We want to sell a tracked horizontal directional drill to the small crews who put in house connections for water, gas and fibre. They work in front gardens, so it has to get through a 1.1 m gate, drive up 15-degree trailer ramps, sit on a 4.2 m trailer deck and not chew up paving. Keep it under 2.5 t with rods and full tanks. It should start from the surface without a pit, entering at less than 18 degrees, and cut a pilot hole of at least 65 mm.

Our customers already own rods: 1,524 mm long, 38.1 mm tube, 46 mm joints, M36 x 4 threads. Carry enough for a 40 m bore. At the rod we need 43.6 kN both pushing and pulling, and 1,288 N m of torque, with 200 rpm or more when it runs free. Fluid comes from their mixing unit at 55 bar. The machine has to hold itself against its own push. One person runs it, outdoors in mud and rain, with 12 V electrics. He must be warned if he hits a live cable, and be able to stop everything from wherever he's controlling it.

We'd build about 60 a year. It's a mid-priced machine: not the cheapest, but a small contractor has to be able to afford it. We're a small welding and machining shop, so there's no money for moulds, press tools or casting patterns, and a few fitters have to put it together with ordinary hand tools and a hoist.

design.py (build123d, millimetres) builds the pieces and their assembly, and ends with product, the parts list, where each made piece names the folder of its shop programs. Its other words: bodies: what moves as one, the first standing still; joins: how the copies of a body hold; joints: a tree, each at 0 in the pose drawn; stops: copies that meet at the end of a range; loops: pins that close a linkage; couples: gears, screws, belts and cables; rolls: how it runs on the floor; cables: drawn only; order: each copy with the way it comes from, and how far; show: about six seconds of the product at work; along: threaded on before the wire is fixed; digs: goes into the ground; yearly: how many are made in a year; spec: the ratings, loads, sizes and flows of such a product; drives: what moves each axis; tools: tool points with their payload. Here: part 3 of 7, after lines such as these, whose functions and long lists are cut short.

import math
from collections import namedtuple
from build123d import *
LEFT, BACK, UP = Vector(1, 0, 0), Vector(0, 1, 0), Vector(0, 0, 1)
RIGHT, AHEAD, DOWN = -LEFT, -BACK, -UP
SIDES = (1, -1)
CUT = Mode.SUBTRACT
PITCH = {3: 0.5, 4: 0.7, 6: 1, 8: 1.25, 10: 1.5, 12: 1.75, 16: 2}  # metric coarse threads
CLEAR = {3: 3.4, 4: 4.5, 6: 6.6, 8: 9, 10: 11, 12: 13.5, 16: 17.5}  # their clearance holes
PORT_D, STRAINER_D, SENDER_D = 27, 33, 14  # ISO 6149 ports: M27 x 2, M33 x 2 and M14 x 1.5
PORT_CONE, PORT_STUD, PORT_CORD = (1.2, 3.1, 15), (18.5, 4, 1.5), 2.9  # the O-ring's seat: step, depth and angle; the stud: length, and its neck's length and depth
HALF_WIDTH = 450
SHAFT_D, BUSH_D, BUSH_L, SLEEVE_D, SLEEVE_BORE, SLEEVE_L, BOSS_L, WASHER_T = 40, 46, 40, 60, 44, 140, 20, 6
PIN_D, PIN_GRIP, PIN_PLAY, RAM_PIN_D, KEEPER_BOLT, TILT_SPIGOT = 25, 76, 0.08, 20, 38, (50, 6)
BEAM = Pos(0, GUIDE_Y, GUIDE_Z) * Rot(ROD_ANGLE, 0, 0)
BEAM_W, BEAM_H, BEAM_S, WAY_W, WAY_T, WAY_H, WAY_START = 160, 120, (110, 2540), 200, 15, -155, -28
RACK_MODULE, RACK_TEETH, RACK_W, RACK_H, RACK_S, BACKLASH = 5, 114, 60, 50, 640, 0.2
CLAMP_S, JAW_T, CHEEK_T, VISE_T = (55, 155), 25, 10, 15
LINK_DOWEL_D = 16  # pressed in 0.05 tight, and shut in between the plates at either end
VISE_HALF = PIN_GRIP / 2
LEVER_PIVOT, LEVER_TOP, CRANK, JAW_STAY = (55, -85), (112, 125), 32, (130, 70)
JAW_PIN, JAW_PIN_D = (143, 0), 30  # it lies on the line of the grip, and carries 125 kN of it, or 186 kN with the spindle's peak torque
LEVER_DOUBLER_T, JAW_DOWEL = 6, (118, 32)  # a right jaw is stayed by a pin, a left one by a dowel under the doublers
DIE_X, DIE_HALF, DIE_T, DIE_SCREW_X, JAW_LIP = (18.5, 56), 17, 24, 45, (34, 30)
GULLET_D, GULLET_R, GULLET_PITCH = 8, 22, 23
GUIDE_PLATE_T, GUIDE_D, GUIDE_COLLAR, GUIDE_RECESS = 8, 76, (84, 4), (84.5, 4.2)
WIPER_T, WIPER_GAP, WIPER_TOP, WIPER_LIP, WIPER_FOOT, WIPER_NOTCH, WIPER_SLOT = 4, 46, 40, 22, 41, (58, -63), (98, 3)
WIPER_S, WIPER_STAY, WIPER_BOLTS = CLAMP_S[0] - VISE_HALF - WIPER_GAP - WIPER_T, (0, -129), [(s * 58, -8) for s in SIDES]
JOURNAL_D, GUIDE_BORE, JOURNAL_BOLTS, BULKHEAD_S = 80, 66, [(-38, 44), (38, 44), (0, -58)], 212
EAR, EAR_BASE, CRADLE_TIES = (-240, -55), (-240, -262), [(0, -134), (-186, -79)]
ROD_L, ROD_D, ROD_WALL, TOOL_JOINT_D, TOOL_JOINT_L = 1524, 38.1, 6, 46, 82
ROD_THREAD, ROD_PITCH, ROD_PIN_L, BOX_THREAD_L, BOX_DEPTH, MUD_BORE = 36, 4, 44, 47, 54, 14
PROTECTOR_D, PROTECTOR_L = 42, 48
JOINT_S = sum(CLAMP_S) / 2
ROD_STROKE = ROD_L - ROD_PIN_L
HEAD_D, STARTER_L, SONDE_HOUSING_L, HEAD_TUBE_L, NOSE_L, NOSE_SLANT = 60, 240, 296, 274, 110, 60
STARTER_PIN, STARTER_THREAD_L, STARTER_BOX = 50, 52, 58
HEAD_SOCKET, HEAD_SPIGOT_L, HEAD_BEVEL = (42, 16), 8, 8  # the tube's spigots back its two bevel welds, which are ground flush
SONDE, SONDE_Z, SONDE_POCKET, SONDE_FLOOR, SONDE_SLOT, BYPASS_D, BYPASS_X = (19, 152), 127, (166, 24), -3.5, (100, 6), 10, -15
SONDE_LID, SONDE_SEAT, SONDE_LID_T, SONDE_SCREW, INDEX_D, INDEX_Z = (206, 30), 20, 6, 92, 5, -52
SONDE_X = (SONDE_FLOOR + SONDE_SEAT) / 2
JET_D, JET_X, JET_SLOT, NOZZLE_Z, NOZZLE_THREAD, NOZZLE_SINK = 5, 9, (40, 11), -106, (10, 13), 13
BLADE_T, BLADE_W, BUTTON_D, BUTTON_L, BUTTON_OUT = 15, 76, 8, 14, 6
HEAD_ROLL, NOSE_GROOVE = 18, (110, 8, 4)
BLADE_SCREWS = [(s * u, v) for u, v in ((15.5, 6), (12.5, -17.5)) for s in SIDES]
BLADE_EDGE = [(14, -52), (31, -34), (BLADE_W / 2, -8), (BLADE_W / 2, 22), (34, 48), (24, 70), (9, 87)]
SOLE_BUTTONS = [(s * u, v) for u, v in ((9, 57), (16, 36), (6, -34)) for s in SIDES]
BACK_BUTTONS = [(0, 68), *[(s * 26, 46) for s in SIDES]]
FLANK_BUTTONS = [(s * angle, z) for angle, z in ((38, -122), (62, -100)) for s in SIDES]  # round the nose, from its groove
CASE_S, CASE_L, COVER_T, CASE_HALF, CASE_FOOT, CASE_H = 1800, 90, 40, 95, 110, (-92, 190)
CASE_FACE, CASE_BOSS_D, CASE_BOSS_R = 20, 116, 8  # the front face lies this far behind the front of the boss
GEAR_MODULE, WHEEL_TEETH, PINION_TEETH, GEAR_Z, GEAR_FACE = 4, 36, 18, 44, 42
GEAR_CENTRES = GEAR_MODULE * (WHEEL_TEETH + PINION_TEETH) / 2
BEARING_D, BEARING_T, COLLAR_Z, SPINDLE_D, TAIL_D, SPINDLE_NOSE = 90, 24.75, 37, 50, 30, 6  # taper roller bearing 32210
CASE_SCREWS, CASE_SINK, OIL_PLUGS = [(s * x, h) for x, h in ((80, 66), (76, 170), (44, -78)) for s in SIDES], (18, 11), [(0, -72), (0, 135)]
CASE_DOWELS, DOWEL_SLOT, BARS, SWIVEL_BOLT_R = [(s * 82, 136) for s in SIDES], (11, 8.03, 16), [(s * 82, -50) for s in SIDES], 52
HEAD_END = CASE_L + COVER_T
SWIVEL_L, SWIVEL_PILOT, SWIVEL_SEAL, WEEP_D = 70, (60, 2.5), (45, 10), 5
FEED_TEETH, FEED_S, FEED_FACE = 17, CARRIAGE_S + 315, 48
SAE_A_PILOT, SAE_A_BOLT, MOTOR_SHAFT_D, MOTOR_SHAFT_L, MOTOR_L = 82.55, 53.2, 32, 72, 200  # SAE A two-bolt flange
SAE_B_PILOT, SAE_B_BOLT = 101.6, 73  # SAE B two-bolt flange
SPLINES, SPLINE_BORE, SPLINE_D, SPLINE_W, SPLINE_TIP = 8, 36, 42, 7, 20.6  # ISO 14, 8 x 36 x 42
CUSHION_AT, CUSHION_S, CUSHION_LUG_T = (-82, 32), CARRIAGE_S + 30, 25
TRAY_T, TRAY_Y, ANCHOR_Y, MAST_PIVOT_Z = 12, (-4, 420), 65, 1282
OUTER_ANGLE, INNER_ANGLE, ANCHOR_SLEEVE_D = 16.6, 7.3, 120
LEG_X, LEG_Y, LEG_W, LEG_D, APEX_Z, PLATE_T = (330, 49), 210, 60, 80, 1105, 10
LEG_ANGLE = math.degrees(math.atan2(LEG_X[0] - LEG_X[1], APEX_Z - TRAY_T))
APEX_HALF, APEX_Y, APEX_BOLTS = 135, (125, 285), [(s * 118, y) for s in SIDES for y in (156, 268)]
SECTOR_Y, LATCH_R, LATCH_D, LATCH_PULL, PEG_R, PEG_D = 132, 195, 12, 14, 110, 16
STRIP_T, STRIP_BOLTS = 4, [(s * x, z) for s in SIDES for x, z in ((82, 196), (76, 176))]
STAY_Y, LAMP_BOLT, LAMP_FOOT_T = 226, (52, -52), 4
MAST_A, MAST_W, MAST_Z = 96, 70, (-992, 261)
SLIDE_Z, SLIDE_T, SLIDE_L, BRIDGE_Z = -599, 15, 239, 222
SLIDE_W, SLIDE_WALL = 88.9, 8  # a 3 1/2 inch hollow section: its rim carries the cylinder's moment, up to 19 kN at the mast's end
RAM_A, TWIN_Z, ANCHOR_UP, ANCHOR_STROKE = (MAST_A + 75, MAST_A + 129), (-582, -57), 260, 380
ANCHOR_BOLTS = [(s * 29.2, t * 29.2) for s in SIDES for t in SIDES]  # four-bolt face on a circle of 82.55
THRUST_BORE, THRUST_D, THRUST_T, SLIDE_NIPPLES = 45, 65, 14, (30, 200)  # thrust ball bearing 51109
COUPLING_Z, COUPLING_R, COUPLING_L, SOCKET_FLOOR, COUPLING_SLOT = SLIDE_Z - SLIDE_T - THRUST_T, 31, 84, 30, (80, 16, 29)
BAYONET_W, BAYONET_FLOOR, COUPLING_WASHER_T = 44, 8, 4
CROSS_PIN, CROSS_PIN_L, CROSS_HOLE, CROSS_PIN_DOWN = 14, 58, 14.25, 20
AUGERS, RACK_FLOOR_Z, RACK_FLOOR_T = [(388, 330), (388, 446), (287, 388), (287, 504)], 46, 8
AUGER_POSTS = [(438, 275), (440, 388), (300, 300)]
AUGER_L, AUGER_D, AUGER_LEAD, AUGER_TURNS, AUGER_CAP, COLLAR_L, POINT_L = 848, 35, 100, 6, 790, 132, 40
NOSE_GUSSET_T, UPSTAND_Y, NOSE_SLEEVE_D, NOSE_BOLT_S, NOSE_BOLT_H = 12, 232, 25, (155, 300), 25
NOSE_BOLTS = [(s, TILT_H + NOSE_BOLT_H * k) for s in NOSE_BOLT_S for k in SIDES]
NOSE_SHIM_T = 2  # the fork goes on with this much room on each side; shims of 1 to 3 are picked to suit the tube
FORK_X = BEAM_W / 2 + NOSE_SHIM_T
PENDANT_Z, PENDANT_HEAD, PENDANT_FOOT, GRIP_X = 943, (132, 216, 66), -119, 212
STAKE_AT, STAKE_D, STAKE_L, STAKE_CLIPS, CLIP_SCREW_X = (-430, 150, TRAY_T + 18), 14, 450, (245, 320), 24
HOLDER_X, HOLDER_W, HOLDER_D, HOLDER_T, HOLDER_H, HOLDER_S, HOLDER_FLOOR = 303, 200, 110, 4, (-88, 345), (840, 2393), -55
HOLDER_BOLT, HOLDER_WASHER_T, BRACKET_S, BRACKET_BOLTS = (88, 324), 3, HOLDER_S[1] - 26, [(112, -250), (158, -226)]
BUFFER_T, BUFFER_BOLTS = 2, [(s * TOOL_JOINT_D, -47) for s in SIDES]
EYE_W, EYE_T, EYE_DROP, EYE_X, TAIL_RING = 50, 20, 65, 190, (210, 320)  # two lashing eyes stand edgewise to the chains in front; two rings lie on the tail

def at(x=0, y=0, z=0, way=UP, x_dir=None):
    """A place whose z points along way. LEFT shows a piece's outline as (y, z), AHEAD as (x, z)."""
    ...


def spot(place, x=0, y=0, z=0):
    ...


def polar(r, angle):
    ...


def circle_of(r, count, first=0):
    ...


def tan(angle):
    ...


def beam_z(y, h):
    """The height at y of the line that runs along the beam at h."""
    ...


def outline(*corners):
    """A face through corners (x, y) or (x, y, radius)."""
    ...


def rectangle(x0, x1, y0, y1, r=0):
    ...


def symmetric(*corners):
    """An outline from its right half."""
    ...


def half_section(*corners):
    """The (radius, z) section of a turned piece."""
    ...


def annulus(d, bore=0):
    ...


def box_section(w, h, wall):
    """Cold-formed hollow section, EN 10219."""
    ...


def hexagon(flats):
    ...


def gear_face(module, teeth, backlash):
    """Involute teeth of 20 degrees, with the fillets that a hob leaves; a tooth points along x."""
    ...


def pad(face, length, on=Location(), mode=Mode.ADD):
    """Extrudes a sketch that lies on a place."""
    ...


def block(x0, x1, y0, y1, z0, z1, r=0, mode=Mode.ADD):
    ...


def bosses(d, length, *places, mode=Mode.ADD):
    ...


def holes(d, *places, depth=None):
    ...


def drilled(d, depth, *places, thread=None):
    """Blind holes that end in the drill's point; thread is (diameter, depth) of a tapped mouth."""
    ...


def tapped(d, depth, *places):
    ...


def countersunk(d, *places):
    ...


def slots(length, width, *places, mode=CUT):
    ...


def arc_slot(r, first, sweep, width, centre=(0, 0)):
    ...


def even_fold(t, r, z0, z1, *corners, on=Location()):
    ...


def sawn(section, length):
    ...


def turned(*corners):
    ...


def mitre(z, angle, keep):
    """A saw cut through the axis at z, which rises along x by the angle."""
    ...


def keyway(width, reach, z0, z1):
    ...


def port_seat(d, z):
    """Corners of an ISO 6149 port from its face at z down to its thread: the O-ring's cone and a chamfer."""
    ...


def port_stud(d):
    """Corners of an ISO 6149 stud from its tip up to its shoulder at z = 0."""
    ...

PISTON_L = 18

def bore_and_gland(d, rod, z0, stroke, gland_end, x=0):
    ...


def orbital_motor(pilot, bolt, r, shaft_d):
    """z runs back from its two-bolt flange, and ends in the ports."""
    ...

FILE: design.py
def make_feed_motor():
    return orbital_motor(SAE_B_PILOT, SAE_B_BOLT, 48, SPLINE_D)


def make_rotary_motor_shaft():
    r = MOTOR_SHAFT_D / 2 - 0.01
    with BuildPart() as p:
        revolve(half_section((0, -MOTOR_SHAFT_L), (r - 1, -MOTOR_SHAFT_L), (r, 1 - MOTOR_SHAFT_L), (r, 30), (22, 30), (22, 42), (r, 42), (r, 62), (0, 62)), Axis.Z)
        block(0, 19, -4.98, 4.98, 4 - MOTOR_SHAFT_L, -18)  # key 10 x 8
    return p.part


def spline_corners(play=0, tip=SPLINE_D / 2):
    """The splines as a star whose roots lie inside the bore; play comes off each flank."""
    half = SPLINE_W / 2 - play
    return [tuple(Vector(x, y).rotate(Axis.Z, k * 360 / SPLINES))[:2] for k in range(SPLINES) for x, y in ((16, -half), (tip, -half), (tip, half), (16, half))]


def make_feed_motor_shaft():
    r, root, end = SPLINE_D / 2 - 0.01, SPLINE_BORE / 2 - 0.01, -MOTOR_SHAFT_L
    shoulder = end + FEED_FACE + FEED_HUB - 1
    with BuildPart() as p:
        revolve(half_section((0, end), (root - 1, end), (root, end + 1), (root, shoulder), (r, shoulder), (r, 30), (r + 6, 30), (r + 6, 42), (r, 42), (r, 62), (0, 62)), Axis.Z)
        pad(outline(*spline_corners(0.03, SPLINE_TIP)), shoulder - end - 2, Pos(0, 0, end + 2))
    return p.part


def pinion(module, teeth, face, hub_d, hub, bore, driver):
    """Driver is the outline that the broach cuts."""
    with BuildPart() as p:
        pad(gear_face(module, teeth, BACKLASH), face)
        bosses(hub_d, hub, Pos(0, 0, face))
        holes(bore, (0, 0))
        pad(driver, face + hub, mode=CUT)
        bosses(8, hub_d / 2 + 2, at(z=face + hub - 8, way=RIGHT), mode=CUT)
    return p.part


FEED_HUB, FEED_HUB_D, DRIVE_HUB, PINION_HUB_D, WHEEL_HUB_D, WHEEL_BORE = 17, 60, 30, 56, 70, 55
PINION_KEYWAY, WHEEL_KEYWAY, KEYSEAT = (10.08, 19.3), (16, 31.8), (36, 16, 6)  # DIN 6885; the pinion's is D10


def make_feed_pinion():
    return pinion(RACK_MODULE, FEED_TEETH, FEED_FACE, FEED_HUB_D, FEED_HUB, SPLINE_BORE, outline(*spline_corners()))


# ---- Rotary head: z runs to the rear from the gear case's front

def make_drive_pinion():
    width, reach = PINION_KEYWAY
    return pinion(GEAR_MODULE, PINION_TEETH, GEAR_FACE, PINION_HUB_D, DRIVE_HUB, MOTOR_SHAFT_D, rectangle(0, reach, -width / 2, width / 2))


def make_spindle_gear():
    with BuildPart() as p:
        pad(gear_face(GEAR_MODULE, WHEEL_TEETH, BACKLASH), GEAR_FACE)
        bosses(WHEEL_HUB_D, CASE_L - GEAR_Z - GEAR_FACE, Pos(0, 0, GEAR_FACE))
        holes(WHEEL_BORE, (0, 0))
        keyway(*WHEEL_KEYWAY, 0, CASE_L)
    return p.part


CUP_SEAT = BEARING_D - 0.04  # P7
CASE_BORES = [(0, 0, 158, COLLAR_Z), (0, GEAR_CENTRES, 90, COLLAR_Z), (0, 0, CUP_SEAT, COLLAR_Z - BEARING_T), (0, 0, 68, 2.5), (0, 0, 56, 0)]
COVER_BORES = [(0, 0, CUP_SEAT, BEARING_T + 1), (0, 0, 72, BEARING_T + 3), (0, 0, 47, BEARING_T + 10), (0, 0, TAIL_D + 1, COVER_T), (0, -GEAR_CENTRES, SAE_A_PILOT + 0.05, COVER_T)]
BAR_SEAT = 34  # the bars carry the thrust's moment into the cover


def flipped(spots):
    """The head's pieces lie with y downward."""
    return [(x, -h) for x, h in spots]


def case_outline():
    """It is wider at the foot, round the cushion's bars."""
    low, top = CASE_H
    return symmetric((CASE_FOOT, -low, 20), (CASE_FOOT, 24, 12), (CASE_HALF, 6, 14), (CASE_HALF, -top, 6))


def make_gear_case():
    with BuildPart() as p:
        pad(case_outline(), CASE_L - CASE_FACE, Pos(0, 0, CASE_FACE))
        revolve(half_section((0, 0), (CASE_BOSS_D / 2, 0, CASE_BOSS_R), (CASE_BOSS_D / 2, CASE_FACE), (0, CASE_FACE)), Axis.Z)
        for x, h, d, floor in CASE_BORES:
            bosses(d, CASE_L, Pos(x, -h, floor), mode=CUT)
        holes(CLEAR[12], *flipped(BARS))
        holes(12, *flipped(OIL_PLUGS))  # drain and filler
        tapped(10, 24, *[Pos(*c, CASE_L) for c in flipped(CASE_SCREWS)])
        drilled(8, 16, *[Pos(*c, CASE_L) for c in flipped(CASE_DOWELS)])
    return p.part


def make_case_cover():  # it goes on with flange sealant
    with BuildPart() as p:
        pad(case_outline(), COVER_T)
        for x, y, d, depth in COVER_BORES:
            bosses(d, depth, Pos(x, y), mode=CUT)
        holes(CLEAR[12], *flipped(BARS))
        bosses(SHAFT_D + 0.04, BAR_SEAT, *[at(*c, COVER_T, DOWN) for c in flipped(BARS)], mode=CUT)
        holes(CLEAR[10], *flipped(CASE_SCREWS))
        bosses(*CASE_SINK, *[at(*c, COVER_T, DOWN) for c in flipped(CASE_SCREWS)], mode=CUT)
        holes(8, flipped(CASE_DOWELS)[0])
        with BuildSketch():
            with Locations(flipped(CASE_DOWELS)[1]):
                SlotOverall(*DOWEL_SLOT[:2])  # the second dowel only keeps it from turning
        extrude(amount=DOWEL_SLOT[2], mode=CUT)
        tapped(12, 24, *[Pos(*c, COVER_T) for c in flipped([(s * SAE_A_BOLT, GEAR_CENTRES) for s in SIDES] + [CUSHION_AT])])
        tapped(8, 16, *[Pos(*c, COVER_T) for c in circle_of(SWIVEL_BOLT_R, 4, 45)])
        bosses(*SWIVEL_PILOT, at(z=COVER_T, way=DOWN), mode=CUT)
    return p.part


def relief(pitch):
    return max(5, 2 * pitch)


def male_thread(d, pitch, tip, shoulder):
    """Corners of a thread from its chamfered tip to the relief at its shoulder."""
    way = math.copysign(1, shoulder - tip)
    root, end = d / 2 - 0.75 * pitch, shoulder - way * relief(pitch)
    return [(root, tip), (d / 2, tip + way * 0.75 * pitch), (d / 2, end), (root, end), (root, shoulder)]


SPINDLE_KEY = (CASE_L + GEAR_Z) / 2


# Its ground seats, as diameter, from and to: front bearing (n6), gear (shrunk on), rear bearing, seals
SPINDLE_SEATS = [(SPINDLE_D + 0.03, -SPINDLE_NOSE, COLLAR_Z), (WHEEL_BORE + 0.08, GEAR_Z, CASE_L - 0.5), (SPINDLE_D + 0.03, CASE_L - 0.5, CASE_L + BEARING_T), (TAIL_D, CASE_L + BEARING_T, HEAD_END + 42)]


def spindle_section(stock=0):
    """Stock is what the lathe leaves on the seats for grinding."""
    (front, nose, collar), *behind = [(d / 2, z0, z1) for d, z0, z1 in SPINDLE_SEATS]
    lead_in = 1.5 * (1 + stock)
    tip = nose - ROD_PIN_L
    return [(MUD_BORE / 2, tip), *male_thread(ROD_THREAD, ROD_PITCH, tip, nose), (front - 1, nose), (front + stock, nose + lead_in), (front + stock, collar), (32, collar), (32, GEAR_Z),
            *[corner for r, z0, z1 in behind for corner in ((r + stock, z0), (r + stock, z1 - lead_in), (r - 1, z1))], (MUD_BORE / 2, behind[-1][2])]


def make_spindle():
    with BuildPart() as p:
        revolve(half_section(*spindle_section()), Axis.Z)
        with BuildSketch(Plane((WHEEL_BORE / 2 - KEYSEAT[2], 0, SPINDLE_KEY), x_dir=UP, z_dir=LEFT)):
            SlotOverall(*KEYSEAT[:2])
        extrude(amount=8, mode=CUT)
    return p.part


def make_spindle_key():  # DIN 6885 A 16 x 10 x 36
    with BuildPart() as p:
        with BuildSketch():
            SlotOverall(35.9, 15.98)
        extrude(amount=10)
    return p.part


def make_bearing_cone():
    return turned((SPINDLE_D / 2, 0), (37, 0), (41, 5.5), (37, 23), (SPINDLE_D / 2, 23))


def make_bearing_cup():
    return turned((41.05, 5.75), (BEARING_D / 2, 5.75), (BEARING_D / 2, BEARING_T), (36.7, BEARING_T))


def make_bearing_shim():  # DIN 988 70 x 90; picked to leave 0.05 of end play
    return sawn(annulus(89.8, 70.2), 1)


def make_plug_ring():  # DIN 7603 A 12 x 18
    return sawn(annulus(18, 12.2), 1.5)


def make_swivel_housing():  # what passes its seal runs out of the weep hole, and never reaches the gear case
    pilot, tip, seat = SWIVEL_PILOT[0] / 2 - 0.025, 0.2 - SWIVEL_PILOT[1], SWIVEL_SEAL[0] / 2
    floor, port = 2 * SWIVEL_SEAL[1] - SWIVEL_PILOT[1], SWIVEL_L - 24
    with BuildPart() as p:
        revolve(half_section((seat + 0.6, tip), (pilot - 0.5, tip), (pilot, tip + 0.5), (pilot, 0), (58, 0), (59, 1), (59, 11), (58, 12), (30, 12), (30, SWIVEL_L - 1), (29, SWIVEL_L), *port_seat(PORT_D, SWIVEL_L),
                             (PORT_D / 2, port), (TAIL_D / 2 + 0.5, port), (TAIL_D / 2 + 0.5, floor), (seat, floor), (seat, tip + 0.6)), Axis.Z)
        holes(CLEAR[8], *circle_of(SWIVEL_BOLT_R, 4, 45))
        bosses(WEEP_D, 60, at(z=4.5, way=BACK), mode=CUT)
    return p.part


def make_lantern_ring():  # it backs the swivel's seal, and drains the room behind it
    r, l = SWIVEL_SEAL[0] / 2 - 0.05, SWIVEL_SEAL[1]
    with BuildPart() as p:
        revolve(half_section((18, 0), (21, 0), (21, l - 2), (r, l - 2), (r, l), (TAIL_D / 2 + 0.15, l), (TAIL_D / 2 + 0.15, l - 3), (18, l - 3)), Axis.Z)
        holes(4, at(z=3.5, way=LEFT), at(z=3.5, way=BACK))
    return p.part


def make_hose_fitting():
    with BuildPart() as p:
        revolve(half_section((0, -PORT_STUD[0]), *port_stud(PORT_D), (14, 0), (14, 32), (0, 32)), Axis.Z)
        pad(hexagon(32), 9)
        holes(MUD_BORE, (0, 0))
    return p.part



SUB_L = CASE_S - SPINDLE_NOSE - JOINT_S - ROD_STROKE


def rod_pin():
    """Corners of a pin whose shoulder lies at z = 0."""
    r = TOOL_JOINT_D / 2
    return [(MUD_BORE / 2, -ROD_PIN_L), *male_thread(ROD_THREAD, ROD_PITCH, -ROD_PIN_L, 0), (r - 0.6, 0), (r, 0.6)]


def rod_box(z):
    """Corners of a box thread whose mouth lies at z."""
    r, core = ROD_THREAD / 2, (ROD_THREAD - ROD_PITCH) / 2
    return [(r, z), (r, z - BOX_THREAD_L), (core, z - BOX_THREAD_L), (core, z - BOX_DEPTH), (MUD_BORE / 2, z - BOX_DEPTH)]


def make_saver_sub():
    return turned(*rod_pin(), (TOOL_JOINT_D / 2, 70), (25, 80), (25, SUB_L - 1), (24, SUB_L), *rod_box(SUB_L))


def make_drill_rod():  # one piece of tube, with both ends upset
    r, tube, bore, l, joint = TOOL_JOINT_D / 2, ROD_D / 2, ROD_D / 2 - ROD_WALL, ROD_STROKE, TOOL_JOINT_L
    return turned(*rod_pin(), (r, joint - 12), (tube, joint), (tube, l - joint), (r, l - joint + 12), (r, l - 0.6), (r - 0.6, l), *rod_box(l),
                  (MUD_BORE / 2, l - joint), (bore, l - 2 * joint), (bore, 2 * joint), (MUD_BORE / 2, joint))


def make_thread_protector():  # it stays on a rod's pin until the rod is loaded; z = 0 meets the shoulder
    r, floor = PROTECTOR_D / 2, -ROD_PIN_L - 1
    return turned((0, -PROTECTOR_L), (r - 2, -PROTECTOR_L), (r, 2 - PROTECTOR_L), (r, 0), (ROD_THREAD / 2, 0), (ROD_THREAD / 2, floor), (0, floor))


def make_starter_rod():
    r = TOOL_JOINT_D / 2
    return turned((MUD_BORE / 2, -STARTER_PIN), *male_thread(42, 2, -STARTER_PIN, 0), (HEAD_D / 2 - 0.6, 0), (HEAD_D / 2, 0.6), (HEAD_D / 2, 54), (r, 64), (r, STARTER_L - 0.6), (r - 0.6, STARTER_L), *rod_box(STARTER_L))


def sonde_section():
    r, l, socket, floor = HEAD_D / 2, SONDE_HOUSING_L, HEAD_SOCKET[0] / 2, HEAD_SOCKET[1]
    return (0, floor), (socket, floor), (socket, 0), (r, 0), (r, l - 0.6), (r - 0.6, l), (21, l), (21, l - STARTER_THREAD_L), (20, l - STARTER_THREAD_L), (20, l - STARTER_BOX), (0, l - STARTER_BOX)

def make_sonde_housing():  # it is welded on with its lid to the side of the nose's slant
    with BuildPart() as p:
        revolve(half_section(*sonde_section()), Axis.Z)
        holes(BYPASS_D, (BYPASS_X, 0))
        for size, floor in ((SONDE_LID, SONDE_SEAT), (SONDE_POCKET, SONDE_FLOOR)):
            with BuildSketch(Plane(at(floor, 0, SONDE_Z, LEFT, UP))):
                SlotOverall(*size)
            extrude(amount=HEAD_D, mode=CUT)
        tapped(6, 12, *[at(SONDE_SEAT, 0, SONDE_Z + s * SONDE_SCREW, LEFT) for s in SIDES])
        slots(*SONDE_SLOT, at(SONDE_X, 0, SONDE_Z, BACK, UP))  # they let the transmitter's field out
    return p.part


def make_sonde_lid():  # its dowel clocks the transmitter to the blade
    with BuildPart() as p:
        with BuildSketch():
            SlotOverall(SONDE_LID[0] - 0.4, SONDE_LID[1] - 0.4)
        extrude(amount=SONDE_LID_T)
        countersunk(6, *[(s * SONDE_SCREW, 0, SONDE_LID_T) for s in SIDES])
        holes(INDEX_D, (INDEX_Z, 0))
    return p.part


def make_slot_filling():  # it only keeps the soil out
    with BuildPart() as p:
        pad(annulus(HEAD_D), 2 * SONDE_SLOT[0], Pos(0, 0, -SONDE_SLOT[0]))
        slots(*SONDE_SLOT, at(SONDE_X, SONDE_POCKET[1] / 2 + 30, 0, BACK, UP), mode=Mode.INTERSECT)
    return p.part


def make_transmitter():  # with its two round-ended rubber cushions and its index notch
    d, l = SONDE
    with BuildPart() as p:
        with BuildSketch(Plane(at(way=LEFT, x_dir=UP))):
            SlotOverall(SONDE_POCKET[0] - 0.1, SONDE_POCKET[1] - 0.1)
            Rectangle(l - 32, SONDE_POCKET[1], mode=CUT)
        extrude(amount=SONDE_SEAT - SONDE_X, both=True)
        bosses(d, l, Pos(0, 0, -l / 2))
        bosses(INDEX_D + 0.3, d, at(d / 2 - 4.5, 0, INDEX_Z, LEFT), mode=CUT)
    return p.part


def make_head_tube():
    r, spigot = HEAD_D / 2, HEAD_SOCKET[0] / 2 - 0.05
    end = [(16, -HEAD_SPIGOT_L), (spigot - 1, -HEAD_SPIGOT_L), (spigot, 1 - HEAD_SPIGOT_L), (spigot, 0), (r - HEAD_BEVEL, 0), (r, HEAD_BEVEL)]
    return turned(*end, *[(x, HEAD_TUBE_L - z) for x, z in reversed(end)])


NOSE_FACE = Pos(0, 0, -NOSE_L) * at(way=Vector(-tan(NOSE_SLANT), 0, -1).normalized(), x_dir=BACK)
NOZZLE_FEED = NOZZLE_THREAD[0] - PITCH[NOZZLE_THREAD[0]]
NOSE_TIP, BUTTON_DEPTH = -NOSE_L - HEAD_D / 2 * tan(NOSE_SLANT), BUTTON_L - BUTTON_OUT + 0.5
NOSE_GROOVE_Z = NOSE_TIP + NOSE_GROOVE[0] / 2 - NOSE_GROOVE[1]
BLADE_RIM = [*BLADE_EDGE, *[(-u, v) for u, v in reversed(BLADE_EDGE)]]
# The buttons' seats: z points out of the steel
RIM_SEATS = [at((u0 + u1) / 2, (v0 + v1) / 2, BLADE_T / 2, Vector(v1 - v0, u0 - u1), UP) for (u0, v0), (u1, v1) in zip(BLADE_RIM, BLADE_RIM[1:])]
BLADE_SEATS = [*[Pos(*c, BLADE_T) for c in SOLE_BUTTONS], *[at(*c, 0, DOWN) for c in BACK_BUTTONS], *RIM_SEATS]
FLANK_SEATS = [at(*polar(HEAD_D / 2, angle), z, Vector(*polar(1, angle)), UP) for angle, z in FLANK_BUTTONS]


def make_head_nose():  # the jet leaves it straight ahead, through the blade's slot
    with BuildPart() as p:
        pad(annulus(HEAD_D), 2 * NOSE_L, at(way=DOWN))
        mitre(-NOSE_L, -NOSE_SLANT, Keep.TOP)
        bosses(*HEAD_SOCKET, at(way=DOWN), mode=CUT)
        holes(NOZZLE_FEED, (JET_X, 0))
        bosses(*NOZZLE_THREAD, Pos(JET_X, 0, NOZZLE_Z), mode=CUT)
        bosses(NOZZLE_SINK, NOSE_L, at(JET_X, 0, NOZZLE_Z, DOWN), mode=CUT)
        drilled(10 - PITCH[10], 18, *[NOSE_FACE * Pos(b) for b in BLADE_SCREWS], thread=(10, 15.5))
        holes(BUTTON_D, *FLANK_SEATS, depth=BUTTON_DEPTH)
        with BuildSketch(Plane(at(HEAD_D / 2 - NOSE_GROOVE[2], 0, NOSE_GROOVE_Z, LEFT, UP))):
            SlotOverall(*NOSE_GROOVE[:2])  # it leads the cuttings back
        extrude(amount=HEAD_D, mode=CUT)
    return p.part


def make_jet_nozzle():
    r = NOZZLE_THREAD[0] / 2
    with BuildPart() as p:
        revolve(half_section((JET_D / 2 + 0.5, -10), (r, -10), (r, 0), (r + 1, 0), (r + 1, 7), (JET_D / 2, 7), (JET_D / 2, -6)), Axis.Z)
        pad(hexagon(6), 4, at(z=7, way=DOWN), CUT)
    return p.part


def make_blade():  # a 3 inch bit; it is too wide for the rod guide, and the head is screwed on ahead of the vise
    jet = (JET_X + BLADE_T / 2 * math.sin(math.radians(NOSE_SLANT))) / math.cos(math.radians(NOSE_SLANT))
    with BuildPart() as p:
        pad(outline(*[(*c, 6) for c in BLADE_RIM]), BLADE_T)
        holes(BUTTON_D, *BLADE_SEATS, depth=BUTTON_DEPTH)
        countersunk(10, *[(*b, BLADE_T) for b in BLADE_SCREWS])
        slots(*JET_SLOT, Location((0, jet, 0), 90))
    return p.part


def make_carbide_button():  # z = 0 lies at the mouth of its hole
    r, foot = BUTTON_D / 2 + 0.02, BUTTON_OUT - BUTTON_L
    return turned((0, foot), (r - 0.5, foot), (r, foot + 0.6), (r, BUTTON_OUT, r - 0.5), (0, BUTTON_OUT))


# ---- Vise: outlines are (x, h) from the rod line

def vise_plate(bore, pivots):
    with BuildPart() as p:
        pad(symmetric((66, WAY_H), (66, -128, 10), (100, -92, 15), (100, -52, 10), (84, -32, 10), (84, 46, 6), (100, 58, 4), (100, 76, 6)), VISE_T)
        holes(bore, (0, 0))
        holes(8, *JOURNAL_BOLTS)
        if pivots:
            holes(PIN_D, *[(s * LEVER_PIVOT[0], LEVER_PIVOT[1]) for s in SIDES])
            holes(10, WIPER_STAY)
        else:
            holes(16, WIPER_STAY)  # lets the mud out
    return p.part


def make_vise_plate():
    return vise_plate(GUIDE_D + 0.3, True)


def make_vise_bulkhead():
    return vise_plate(90.3, False)


def make_wiper_plate():  # a rubber wiper on the rod is dropped in behind its notch when the string is drawn back; x, s and h of the beam
    (half, low), ear, foot = WIPER_NOTCH, 122, 75
    shape = symmetric((foot, WAY_H - 1), (foot, WAY_H + 11, 3), (60, WAY_H + 22, 8), (60, -110, 12), (ear, -44, 12), (ear, WIPER_TOP + 1), (half, WIPER_TOP + 1), (half, low, half - 1))
    with BuildPart() as p:
        even_fold(WIPER_T, WIPER_T, -ear, ear, (WIPER_S + WIPER_LIP, WIPER_TOP), (WIPER_S, WIPER_TOP), (WIPER_S, WAY_H), (WIPER_S + WIPER_FOOT, WAY_H), on=at(way=LEFT))
        pad(shape, WIPER_FOOT + 2, at(y=WIPER_S + WIPER_FOOT + 1, way=AHEAD), Mode.INTERSECT)
        slots(34, 18, at(WIPER_SLOT[0], WIPER_S, WIPER_SLOT[1], AHEAD, UP))
        holes(12, at(WIPER_STAY[0], WIPER_S, WIPER_STAY[1], AHEAD))
        slots(15, CLEAR[10], *[at(*c, WAY_H, UP, BACK) for c in WIPER_BOLTS])
    return p.part


def make_wiper_spacer():
    return sawn(annulus(18, 11), WIPER_GAP)


def make_guide_plate(recess=True):  # it holds the guide bush by its collar
    with BuildPart() as p:
        pad(symmetric((30, -72, 10), (62, 24, 20), (62, 56, 8)), GUIDE_PLATE_T)
        holes(GUIDE_D + 0.3, (0, 0))
        holes(CLEAR[8], *JOURNAL_BOLTS)
        if recess:
            bosses(*GUIDE_RECESS, (0, 0), mode=CUT)
    return p.part


def make_guide_bush():  # a wearing part; z runs ahead from the vise's front
    r, bore, (collar, t), back, front = GUIDE_D / 2, GUIDE_BORE / 2, GUIDE_COLLAR, 0.5 - VISE_T, GUIDE_PLATE_T + 10
    return turned((bore + 1, back), (r - 1, back), (r, back + 1), (r, 0), (collar / 2, 0), (collar / 2, t), (r, t), (r, front - 1), (r - 1, front), (bore + 1.5, front), (bore, front - 4), (bore, back + 1))


def make_rod_guide():  # the cradle's front journal; it passes the drill head's body, but not its blade
    r = JOURNAL_D / 2
    with BuildPart() as p:
        revolve(half_section((34, -12), (37, -12), (38, -11), (38, 0), (68, 0), (68, 8), (45, 8), (45, 23.5), (r, 23.5), (r, 37), (r - 1, 38), (35, 38), (GUIDE_BORE / 2, 34), (GUIDE_BORE / 2, -11)), Axis.Z)
        holes(CLEAR[8], *JOURNAL_BOLTS)
    return p.part


def make_rear_journal():
    r, shoulder = JOURNAL_D / 2, BULKHEAD_S + VISE_T - CLAMP_S[1] - VISE_HALF - 0.5
    with BuildPart() as p:
        revolve(half_section((37, -8), (68, -8), (68, 0), (45, 0), (45, shoulder), (r, shoulder), (r, shoulder + 13.5), (r - 1, shoulder + 14.5), (34, shoulder + 14.5), (GUIDE_BORE / 2, shoulder + 13.5), (GUIDE_BORE / 2, -2)), Axis.Z)
        holes(CLEAR[8], *JOURNAL_BOLTS)
    return p.part


def make_cradle_plate():
    x, h = EAR
    with BuildPart() as p:
        pad(outline((x - 27, h + 27, 26), (x - 27, h - 26, 26), (-85, -120, 20), (-30, -150, 30), (30, -150, 30), (85, -118, 20), (160, -95, 22), (155, -45, 20), (84, -38, 10), (84, 72, 25),
                    (-84, 72, 25), (-84, -40, 10), (-200, -46, 20), (x + 22, h + 27, 15)), VISE_T)
        holes(JOURNAL_D + 0.4, (0, 0))
        holes(PIN_D, EAR, *[(s * LEVER_PIVOT[0], LEVER_PIVOT[1]) for s in SIDES])
        holes(16, (132, -72))
    return p.part


def make_cradle_tie():
    return sawn(annulus(22), PIN_GRIP - 2 * VISE_T)


def make_breakout_lug():
    x, h = EAR_BASE
    root = -FORK_X - NOSE_GUSSET_T
    with BuildPart() as p:
        pad(outline((root, h - 26), (root, h + 70), (x - 27, h + 22, 22), (x - 27, h - 26, 22)), VISE_T)
        holes(PIN_D, EAR_BASE)
    return p.part


def lever_cheek(back, pin_hole, stay_d, stay):
    """It is deepest at the jaw's pin, behind the vise's plates; the notch above clears the cylinder."""
    x, h = LEVER_PIVOT
    with BuildPart() as p:
        pad(outline((28, -137, 16), (80, -137, 20), (104, -84, 40), *back, (127, 152, 22), (87, 152, 22), (87, 112, 20), (101, 76, 18), (48, 44, 30), (48, -12, 20), (28, -40, 20)), CHEEK_T)
        holes(PIN_D, LEVER_PIVOT)
        holes(RAM_PIN_D, LEVER_TOP)
        holes(pin_hole, JAW_PIN)
        holes(stay_d, stay)
        holes(LINK_DOWEL_D, *[(x, h + s * CRANK) for s in SIDES])
    return p.part


def make_left_lever_cheek(pin_hole=JAW_PIN_D):
    return lever_cheek([(186, -26, 30), (186, 62, 40)], pin_hole, LINK_DOWEL_D, JAW_DOWEL)


def make_right_lever_cheek(pin_hole=JAW_PIN_D):
    return lever_cheek([(204, -8, 40)], pin_hole, RAM_PIN_D, JAW_STAY)


def make_lever_doubler(pin_hole=JAW_PIN_D):
    with BuildPart() as p:
        pad(outline((102, -24, 4), (172, -24, 14), (182, 12, 16), (102, 60, 4)), LEVER_DOUBLER_T)
        holes(pin_hole, JAW_PIN)
    return p.part


def make_jaw():  # its mouth holds the die, under a set screw
    (lip, half), floor, roof = JAW_LIP, -DIE_HALF, DIE_HALF + 0.4
    with BuildPart() as p:
        pad(outline((lip, -half, 4), (lip, floor, 1), (DIE_X[1], floor, 1.5), (DIE_X[1], roof, 1.5), (lip, roof, 1), (lip, half, 4), (66, half, 20), (108, 96, 12), (148, 92, 15), (176, 26, 20), (176, -half, 25)), JAW_T)
        holes(RAM_PIN_D + 0.25, JAW_STAY)
        holes(LINK_DOWEL_D + 0.25, JAW_DOWEL)
        holes(JAW_PIN_D + 0.25, JAW_PIN)
        holes(8, at(DIE_SCREW_X, half, JAW_T / 2, BACK), depth=half - DIE_HALF)
    return p.part


DIE_BORE, GULLETS = TOOL_JOINT_D + 0.2, [polar(GULLET_R, k * GULLET_PITCH) for k in (-1, 0, 1)]


def die_blank(stock=0):
    """Stock is what the mill leaves on its two seats for grinding."""
    return rectangle(*DIE_X, -DIE_HALF - stock, DIE_HALF + stock, 2)


def make_jaw_die():  # four teeth bite the tool joint; it is drawn out toward the rod line when worn
    with BuildPart() as p:
        pad(die_blank(), DIE_T)
        holes(GULLET_D, *GULLETS)
        holes(DIE_BORE, (0, 0), depth=DIE_T + 1)
    return p.part


CENTRING_L = 2 * math.hypot(LEVER_PIVOT[0], CRANK)


def make_centring_link():
    l = CENTRING_L / 2
    with BuildPart() as p:
        pad(symmetric((l - 19, -9, 10), (l - 6, -17, 6), (l + 17, -17, 16), (l + 17, 17, 16), (l - 6, 17, 6), (l - 19, 9, 10)), 20)
        holes(LINK_DOWEL_D + 0.25, (l, 0), (-l, 0))
    return p.part


def make_shim():  # DIN 988
    return sawn(annulus(22, 16.1), 2)


# ---- Tray and A-frame

def anchor_x(angle, z):
    return (MAST_PIVOT_Z - z) * tan(angle)


def make_tray():
    with BuildPart() as p:
        pad(rectangle(-HALF_WIDTH, HALF_WIDTH, *TRAY_Y, 45), TRAY_T)
        slots(114, 108, *[Pos(s * anchor_x(a, TRAY_T / 2), ANCHOR_Y) for a in (OUTER_ANGLE, INNER_ANGLE) for s in SIDES])
        holes(6, *[(STAKE_AT[0] + CLIP_SCREW_X, y) for y in STAKE_CLIPS])
    return p.part


def make_earth_stake():  # z runs from its insulated grip to its point
    r = STAKE_D / 2
    return turned((0, 0), (13, 0), (15, 2), (15, 70), (r, 76), (r, STAKE_L - 25), (1, STAKE_L), (0, STAKE_L))


def make_stake_clip():  # its jaws spring round the stake, and keep it off the tray
    r, height = STAKE_D / 2, STAKE_AT[2] - TRAY_T
    with BuildPart() as p:
        pad(outline((-r - 3, 0), (CLIP_SCREW_X + 8, 0), (CLIP_SCREW_X + 8, 4), (r + 3, 4, 3), (r + 3, height + 9, 2), (r, height + 9), (r, height - r, r), (-r, height - r, r), (-r, height + 9), (-r - 3, height + 9, 2)),
            16, at(y=8, way=AHEAD))
        holes(CLEAR[6], (CLIP_SCREW_X, 0))
    return p.part


def anchor_sleeve(angle, length):
    with BuildPart() as p:
        pad(annulus(ANCHOR_SLEEVE_D, ANCHOR_SLEEVE_D - 12), length + 40, Pos(0, 0, -40))
        mitre(0, angle, Keep.TOP)
    return p.part


def make_outer_sleeve():
    return anchor_sleeve(OUTER_ANGLE, 132)


def make_inner_sleeve():
    return anchor_sleeve(INNER_ANGLE, 84)


def make_tray_rib():
    return sawn(symmetric((290, 0), (290, 20, 8), (230, 43, 20)), 10)


def make_tray_upstand():
    return sawn(symmetric((180, 0), (180, 80, 20)), NOSE_GUSSET_T)


def make_nose_gusset():
    under_way = lambda y: beam_z(y, WAY_H - WAY_T)
    with BuildPart() as p:
        pad(outline((UPSTAND_Y, TRAY_T), (TRAY_Y[1] - 4, TRAY_T), (570, 62, 10), (570, under_way(570), 4), (UPSTAND_Y, under_way(UPSTAND_Y))), NOSE_GUSSET_T)
        holes(CLEAR[16], *[tuple(spot(BEAM, 0, s, h))[1:] for s, h in NOSE_BOLTS])
    return p.part


def make_nose_shim():
    with BuildPart() as p:
        pad(rectangle(-25, 25, -NOSE_BOLT_H - 18, NOSE_BOLT_H + 18, 6), NOSE_SHIM_T)
        holes(CLEAR[16], *[(0, k * NOSE_BOLT_H) for k in SIDES])
    return p.part


LEG_L = math.hypot(LEG_X[0] - LEG_X[1], APEX_Z - TRAY_T)


def leg_face(z):
    """x of the outer face of a leg."""
    return LEG_X[0] - (z - TRAY_T) * tan(LEG_ANGLE) + LEG_W / 2 / math.cos(math.radians(LEG_ANGLE))


def make_leg():
    with BuildPart() as p:
        pad(box_section(LEG_W, LEG_D, 4), LEG_L + 40, Pos(0, 0, -20))
        mitre(0, LEG_ANGLE, Keep.TOP)
        mitre(LEG_L, LEG_ANGLE, Keep.BOTTOM)
    return p.part


def make_apex_plate():
    with BuildPart() as p:
        pad(rectangle(-APEX_HALF, APEX_HALF, *APEX_Y, 5), PLATE_T)
        holes(CLEAR[12], *APEX_BOLTS)
    return p.part


def make_apex_gusset():
    return sawn(outline((leg_face(APEX_Z), 0), (APEX_HALF - 4, 0), (APEX_HALF - 4, -8), (leg_face(APEX_Z - 60) + 6, -60), (leg_face(APEX_Z - 60), -60)), PLATE_T)


HEAD_FOOT = APEX_Z + 2 * PLATE_T - MAST_PIVOT_Z
SECTOR_TOP, LATCH_HOLES = ((98, 202, 8), (0, 236, 200)), [polar(LATCH_R, 90 + s * a) for a in (OUTER_ANGLE, INNER_ANGLE) for s in SIDES]


def make_sector_plate():
    with BuildPart() as p:
        pad(symmetric((APEX_HALF, HEAD_FOOT), (APEX_HALF, HEAD_FOOT + 10, 4), (100, HEAD_FOOT + 33, 20), (58, 8, 60), (58, 88, 60), *SECTOR_TOP), PLATE_T)
        holes(SLEEVE_D + 0.3, (0, 0))
        holes(LATCH_D + 0.8, *LATCH_HOLES)
        holes(6, *STRIP_BOLTS)
        arc_slot(PEG_R, 90 - OUTER_ANGLE, 2 * OUTER_ANGLE, PEG_D + 1)
    return p.part


def make_sector_strip():  # the latch pin rubs on it between the holes
    with BuildPart() as p:
        pad(symmetric((0, 186, 150), (82, 156, 4), *SECTOR_TOP), STRIP_T)
        holes(LATCH_D + 0.8, *LATCH_HOLES)
        holes(CLEAR[6], *STRIP_BOLTS)
    return p.part


def make_head_stay():
    with BuildPart() as p:
        pad(symmetric((100, HEAD_FOOT), (100, HEAD_FOOT + 12, 6), (40, 48, 36)), PLATE_T)
        holes(SLEEVE_D + 0.3, (0, 0))
        holes(8, LAMP_BOLT)
    return p.part


def make_work_lamp():  # from the bolt in its foot; it shines to the rear, over the vise
    with BuildPart() as p:
        pad(rectangle(-12, 12, -14, 75, 6), LAMP_FOOT_T, at(y=LAMP_FOOT_T, way=AHEAD))
        pad(rectangle(-17, 63, 54, 148, 8), 55, at(y=LAMP_FOOT_T + 55, way=AHEAD))
        pad(rectangle(-10, 56, 61, 141, 4), 3, at(y=LAMP_FOOT_T + 55, way=AHEAD), CUT)  # lens
        holes(CLEAR[8], at(way=BACK))
    return p.part


def on_leg(z):
    """A place on the left leg's outer face, seen from the pendant: x runs up the leg, z out of it."""
    return at(leg_face(PENDANT_Z + z), 0, z, Vector(1, 0, tan(LEG_ANGLE)), Vector(-tan(LEG_ANGLE), 0, 1))


PENDANT_PANEL = at(PENDANT_HEAD[1] - 12, 0, PENDANT_HEAD[2] / 2, LEFT)
GRIP = [(4, -8, 36, 32), (-22, -2, 34, 32), (-55, 0, 30, 30), (-92, 1, 24, 25), (-106, 1, 25, 26), (PENDANT_FOOT + 4, 1, 34, 32)]  # height, offset, depth and width of its sections


def make_pendant():  # pistol-grip control, from under its head; the magnet in its block holds it on the leg, and its foot steadies it there
    (back, front, top), foot = PENDANT_HEAD, PENDANT_FOOT
    toe, hook = leg_face(PENDANT_Z + foot), leg_face(PENDANT_Z + foot + 24)
    with BuildPart() as p:
        pad(rectangle(-18, 20, -32, 32, 7), 22, on_leg(-34))  # magnet block
        fillet(p.faces().sort_by(Axis(on_leg(0)))[-1].edges(), 5)
        drilled(8, 3, *[on_leg(-34) * Pos(0, s * 22, 22) for s in SIDES])  # its screws
        pad(rectangle(14, 40, -15, 15), 15, on_leg(-34) * Pos(0, 0, 4))  # neck
        pad(rectangle(-28, 28, 1, top - 3, 6), front - 15 - back, at(back, way=LEFT))  # head
        pad(rectangle(-31, 31, 0, top + 1, 7), 22, at(front - 22, way=LEFT))  # bezel
        pad(rectangle(-27, 27, -28, 29, 4), 12, PENDANT_PANEL, CUT)
        loft([Pos(GRIP_X + x, 0, z) * Face(Wire([Edge.make_ellipse(depth / 2, width / 2)])) for z, x, depth, width in GRIP])
        pad(outline((toe, foot, 5), (GRIP_X + 21, foot, 2), (GRIP_X + 21, foot + 5, 2), (toe + 6, foot + 5, 4), (hook + 7, foot + 24, 3), (hook, foot + 24, 3)), 34, at(y=17, way=AHEAD))
        bosses(14, 10, at(GRIP_X - 2, 9, -24, BACK))  # enabling button
        bosses(16, 8, at(160, 28, 32, BACK))
        bosses(32, 10, at(160, 36, 32, BACK))  # stop button
    return p.part


def make_pendant_panel():
    with BuildPart() as p:
        pad(rectangle(-26.9, 26.9, -27.9, 28.9, 4), 2)
        for x in (-12, 12):
            pad(hexagon(14), 3, Pos(x, 0, 2))
            bosses(9, 5, Pos(x, 0, 5))
            bosses(5, 16, Pos(x, 0, 8) * Rot(-15, 0, 0))  # toggle
    return p.part


# ---- Anchor mast: outlines are (a, z) from the pivot

def make_mast_tube():
    return sawn(box_section(MAST_W, MAST_W, 5), MAST_Z[1] - MAST_Z[0])


def make_mast_cap():  # the lower one keeps the tube's end square under the slide
    return sawn(rectangle(-MAST_W / 2, MAST_W / 2, -MAST_W / 2, MAST_W / 2, 8), 4)


def mast_cheek(*belly):
    top, end = MAST_Z[1] + 4, RAM_A[1] + 32
    return outline((-46, -44, 35), *belly, (end, BRIDGE_Z, 3), (end, BRIDGE_Z + 18, 6), (RAM_A[1] - 30, top, 30), (37, top, 25), (-19, 225, 20), (-18, 88, 40), (-40, 16, 35))


def make_front_cheek():
    with BuildPart() as p:
        pad(mast_cheek((MAST_A - 12, -14, 8), (MAST_A + MAST_W / 2, BRIDGE_Z, 6)), PLATE_T)
        holes(SHAFT_D + 0.3, (0, 0))
    return p.part


def make_rear_cheek():
    with BuildPart() as p:
        pad(mast_cheek((RAM_A[1] - 20, -60, 15), (RAM_A[1] - 10, BRIDGE_Z, 10)), PLATE_T)
        block(MAST_A + 45, MAST_A + 90, 25, 115, 0, PLATE_T, 8, CUT)
        holes(SHAFT_D + 0.3, (0, 0))
        holes(LATCH_D + 0.5, (0, LATCH_R))
        holes(PEG_D + 0.3, (0, PEG_R))
    return p.part


def make_latch_boss():  # it carries the latch pin up to the sector
    return sawn(annulus(30, LATCH_D + 0.2), 16)


def make_ram_bridge():
    with BuildPart() as p:
        pad(rectangle(MAST_A + MAST_W / 2, RAM_A[1] + 30, -MAST_W / 2, MAST_W / 2), 15)
        holes(CLEAR[16], (RAM_A[1], 0))
    return p.part


def make_slide_sleeve():  # it runs in grease
    with BuildPart() as p:
        pad(box_section(SLIDE_W, SLIDE_W, SLIDE_WALL), SLIDE_L)
        holes(6, *[at(0, SLIDE_W / 2, z, BACK) for z in SLIDE_NIPPLES], depth=SLIDE_WALL + 1)
    return p.part


def make_slide_plate():
    half, edge = MAST_W / 2 + 1, SLIDE_W / 2 + PLATE_T
    with BuildPart() as p:
        pad(rectangle(-50, RAM_A[0] + 30, -edge, edge, 14), SLIDE_T)
        block(MAST_A - half, MAST_A + half, -half, half, 0, SLIDE_T, 4, CUT)
        holes(44.7, (0, 0))
        holes(CLEAR[10], *ANCHOR_BOLTS)
        holes(CLEAR[16], (RAM_A[0], 0))
    return p.part


def make_slide_gusset():
    return sawn(outline((7, 0), (MAST_A - 15, 0), (MAST_A - 15, 62, 3), (MAST_A - 39, 62, 5), (7, 24, 6)), PLATE_T)


HANDLE = (16, 121, 48, 24)  # rod, span, height, bend radius


def make_slide_handle():
    d, span, height, r = HANDLE
    with BuildPart() as p:
        with BuildLine():
            FilletPolyline((0, 0, 0), (0, 0, height), (span, 0, height), (span, 0, 0), radius=r)
        sweep(annulus(d))
    return p.part


TWIN_CHAMBER = TWIN_Z[0] + 100


def make_twin_barrel():  # two 40/25 barrels back to back
    low, top = TWIN_Z
    with BuildPart() as p:
        bosses(52, top - low, *[Pos(a, 0, low) for a in RAM_A])
        block(RAM_A[0] - 10, RAM_A[1] + 10, -12, 12, low + 20, top - 20)
        block(RAM_A[0] - 27, RAM_A[1] + 30, -29, 29, -324, -316, 26)
        bore_and_gland(50, 25, TWIN_CHAMBER, ANCHOR_STROKE, low - 1, RAM_A[0])
        bore_and_gland(50, 25, TWIN_CHAMBER, ANCHOR_STROKE, top + 1, RAM_A[1])
        bosses(22, 20, *[at(a, -22, low + 30, AHEAD) for a in RAM_A])
    return p.part


def make_upper_rod():
    piston = TWIN_CHAMBER + ANCHOR_UP
    return turned((0, piston), (19.9, piston), (19.9, piston + PISTON_L), (12.5, piston + PISTON_L), (12.5, BRIDGE_Z), (8, BRIDGE_Z), (8, BRIDGE_Z + 37), (0, BRIDGE_Z + 37))


def make_lower_rod():
    piston = TWIN_CHAMBER + ANCHOR_STROKE
    return turned((0, SLIDE_Z - 37), (8, SLIDE_Z - 37), (8, SLIDE_Z), (12.5, SLIDE_Z), (12.5, piston), (19.9, piston), (19.9, piston + PISTON_L), (0, piston + PISTON_L))


def make_anchor_motor():
    with BuildPart() as p:
        bosses(44.4, 5, at(way=DOWN))
        block(-39, 39, -39, 39, 0, 205, 8)
        for z in (205, 216, 227):
            block(-37, 37, -37, 37, z, z + 2, 8)
            block(-39, 39, -39, 39, z + 2, z + 11, 8)
        block(-50, -39, -34, 34, 180, 232, 3)
        holes(10, *ANCHOR_BOLTS, depth=18)
        bosses(MOTOR_SHAFT_D + 0.1, 66, Pos(0, 0, -5), mode=CUT)
        bosses(46, 12.4, Pos(0, 0, 29.8), mode=CUT)
    return p.part


ANCHOR_SHAFT_END = COUPLING_Z - SOCKET_FLOOR - SLIDE_Z + 0.1


def make_anchor_shaft():
    r, end = MOTOR_SHAFT_D / 2 - 0.01, ANCHOR_SHAFT_END
    with BuildPart() as p:
        revolve(half_section((0, end), (r - 1, end), (r, end + 1), (r, 30), (22, 30), (22, 42), (r, 42), (r, 60), (0, 60)), Axis.Z)
        block(0, 19, -4.98, 4.98, end + 2, end + SOCKET_FLOOR + 4)  # key 10 x 8
        holes(8, at(z=end, way=DOWN), depth=20)
    return p.part


def make_thrust_ring():  # shaft washer, with the balls
    return turned((THRUST_BORE / 2, 0), (THRUST_D / 2 - 1.5, 0), (THRUST_D / 2 - 1.5, THRUST_T - 4.05), (THRUST_BORE / 2, THRUST_T - 4.05))


def make_thrust_race():  # housing washer, with the shroud
    r = THRUST_D / 2
    return turned((THRUST_BORE / 2 + 1, THRUST_T - 4), (r - 1.3, THRUST_T - 4), (r - 1.3, 1), (r, 1), (r, THRUST_T), (THRUST_BORE / 2 + 1, THRUST_T))


def make_coupling_washer():
    return sawn(annulus(AUGER_D + 0.5, CLEAR[8]), COUPLING_WASHER_T)


COUPLING_SPIGOT, BAYONET_Z = 5, COUPLING_SLOT[2] - COUPLING_SLOT[1] / 2 - COUPLING_L


def make_auger_coupling():  # z = 0 bears on the thrust bearing. The cross pin goes up the slot, and turns either way onto a ledge: it is driven, pushed and drawn
    socket, bore, spigot, r, l = AUGER_D / 2 + 0.5, MOTOR_SHAFT_D / 2, THRUST_BORE / 2 + 0.005, COUPLING_R, COUPLING_L
    with BuildPart() as p:
        revolve(half_section((bore + 0.6, COUPLING_SPIGOT), (spigot - 0.6, COUPLING_SPIGOT), (spigot, COUPLING_SPIGOT - 0.6), (spigot, 0), (r - 1, 0), (r, -1), (r, 10 - l), (52, 10 - l), (53, 9 - l), (53, 1 - l),
                             (52, -l), (socket + 3, -l), (socket, 3 - l), (socket, -SOCKET_FLOOR), (bore, -SOCKET_FLOOR), (bore, COUPLING_SPIGOT - 0.6)), Axis.Z)
        keyway(*PINION_KEYWAY, -l, COUPLING_SPIGOT)
        with BuildSketch(Plane.XY.offset(-l)):
            SlotOverall(*COUPLING_SLOT[:2])
        extrude(amount=BAYONET_Z + l, mode=CUT)
        with BuildSketch(*[Plane(at(side * BAYONET_FLOOR, 0, BAYONET_Z, LEFT * side)) for side in SIDES]):
            SlotOverall(BAYONET_W, COUPLING_SLOT[1])
        extrude(amount=r, mode=CUT)
    return p.part


# ---- Augers and their stand

def make_auger_shaft():
    with BuildPart() as p:
        pad(annulus(AUGER_D), AUGER_L - POINT_L, Pos(0, 0, POINT_L))
        holes(CROSS_HOLE, at(z=AUGER_L - CROSS_PIN_DOWN, way=LEFT))
    return p.part


def make_auger_point():
    return turned((0, 0), (6, 0), (AUGER_D / 2, POINT_L - 10), (AUGER_D / 2, POINT_L), (0, POINT_L))


def make_auger_flight():
    with BuildPart() as p:
        turn = Solid.sweep(Plane.XZ * rectangle(AUGER_D / 2 + 0.2, 50, 0, 5), Wire([Edge.make_helix(AUGER_LEAD, AUGER_LEAD / 2, 30)]), is_frenet=True)
        add([Pos(0, 0, k * AUGER_LEAD / 2) * Rot(0, 0, 180 * k) * turn for k in range(2 * AUGER_TURNS)], clean=False)
    return p.part


def make_auger_collar():
    return sawn(annulus(100, 92), COLLAR_L)


def make_auger_cap():
    return sawn(annulus(114, AUGER_D + 0.4), 6)


def make_cross_pin():
    return sawn(annulus(CROSS_PIN), CROSS_PIN_L)


def make_auger_tube():
    return sawn(annulus(114.3, 108.3), 430)


def make_auger_floor():
    with BuildPart() as p:
        pad(outline((HALF_WIDTH + 1, 258, 12), (HALF_WIDTH + 1, 515, 50), (300, 585, 50), (222, 545, 40), (222, 345, 40), (290, 275, 20), (350, 258, 20)), RACK_FLOOR_T)
        holes(CLEAR[10], *AUGER_POSTS)
        holes(20, *[(x + 25, y) for x, y in AUGERS])  # drains
    return p.part


def make_floor_post():
    with BuildPart() as p:
        pad(annulus(20), RACK_FLOOR_Z - TRAY_T)
        holes(10, (0, 0))
    return p.part


# ---- Rod holders

HOLDER_INNER = HOLDER_W / 2 - HOLDER_T


def make_rod_holder():  # its web lies at y = 0
    half = HOLDER_W / 2
    with BuildPart() as p:
        even_fold(HOLDER_T, 4, *HOLDER_H, (-half, HOLDER_D), (-half, 0), (half, 0), (half, HOLDER_D))
        holes(CLEAR[10], at(0, *HOLDER_BOLT, LEFT))
        holes(CLEAR[6], *[at(x, 0, h, BACK) for x, h in BUFFER_BOLTS])
    return p.part


def make_holder_spacer():
    return sawn(annulus(18, 11), 2 * HOLDER_INNER)


def make_rod_buffer():  # it saves the pins' threads
    with BuildPart() as p:
        pad(rectangle(5 - HOLDER_INNER, HOLDER_INNER - 5, HOLDER_FLOOR, HOLDER_FLOOR + 2 * TOOL_JOINT_D, 3), BUFFER_T)
        holes(CLEAR[6], *BUFFER_BOLTS)
    return p.part


def make_holder_floor():
    return sawn(outline((-HOLDER_INNER, HOLDER_T, 5), (HOLDER_INNER, HOLDER_T, 5), (HOLDER_INNER, HOLDER_D), (-HOLDER_INNER, HOLDER_D)), 8)


def make_holder_liner():
    with BuildPart() as p:
        pad(rectangle(-HOLDER_INNER + 5, HOLDER_INNER - 5, HOLDER_FLOOR, HOLDER_H[1] - 15, 3), 3)
        slots(168, 26, *[Location((x, h, 0), 90) for x in (-50, 0, 50) for h in (32, 218)])
    return p.part


HOLDER_POST_X, HOLDER_POST_LOW = 240, -295


def make_holder_post():
    return sawn(box_section(60, 60, 4), HOLDER_FLOOR - 8 - HOLDER_POST_LOW)


def make_holder_arm():
    return sawn(box_section(60, 60, 4), HOLDER_POST_X - 30 - BEAM_W / 2)


def make_lashing_eye():
    half = EYE_W / 2
    with BuildPart() as p:
        pad(outline((-half, 0), (-half, -EYE_DROP - half, half - 1), (half, -EYE_DROP - half, half - 1), (half, 0)), EYE_T)
        holes(22, (0, -EYE_DROP))
    return p.part
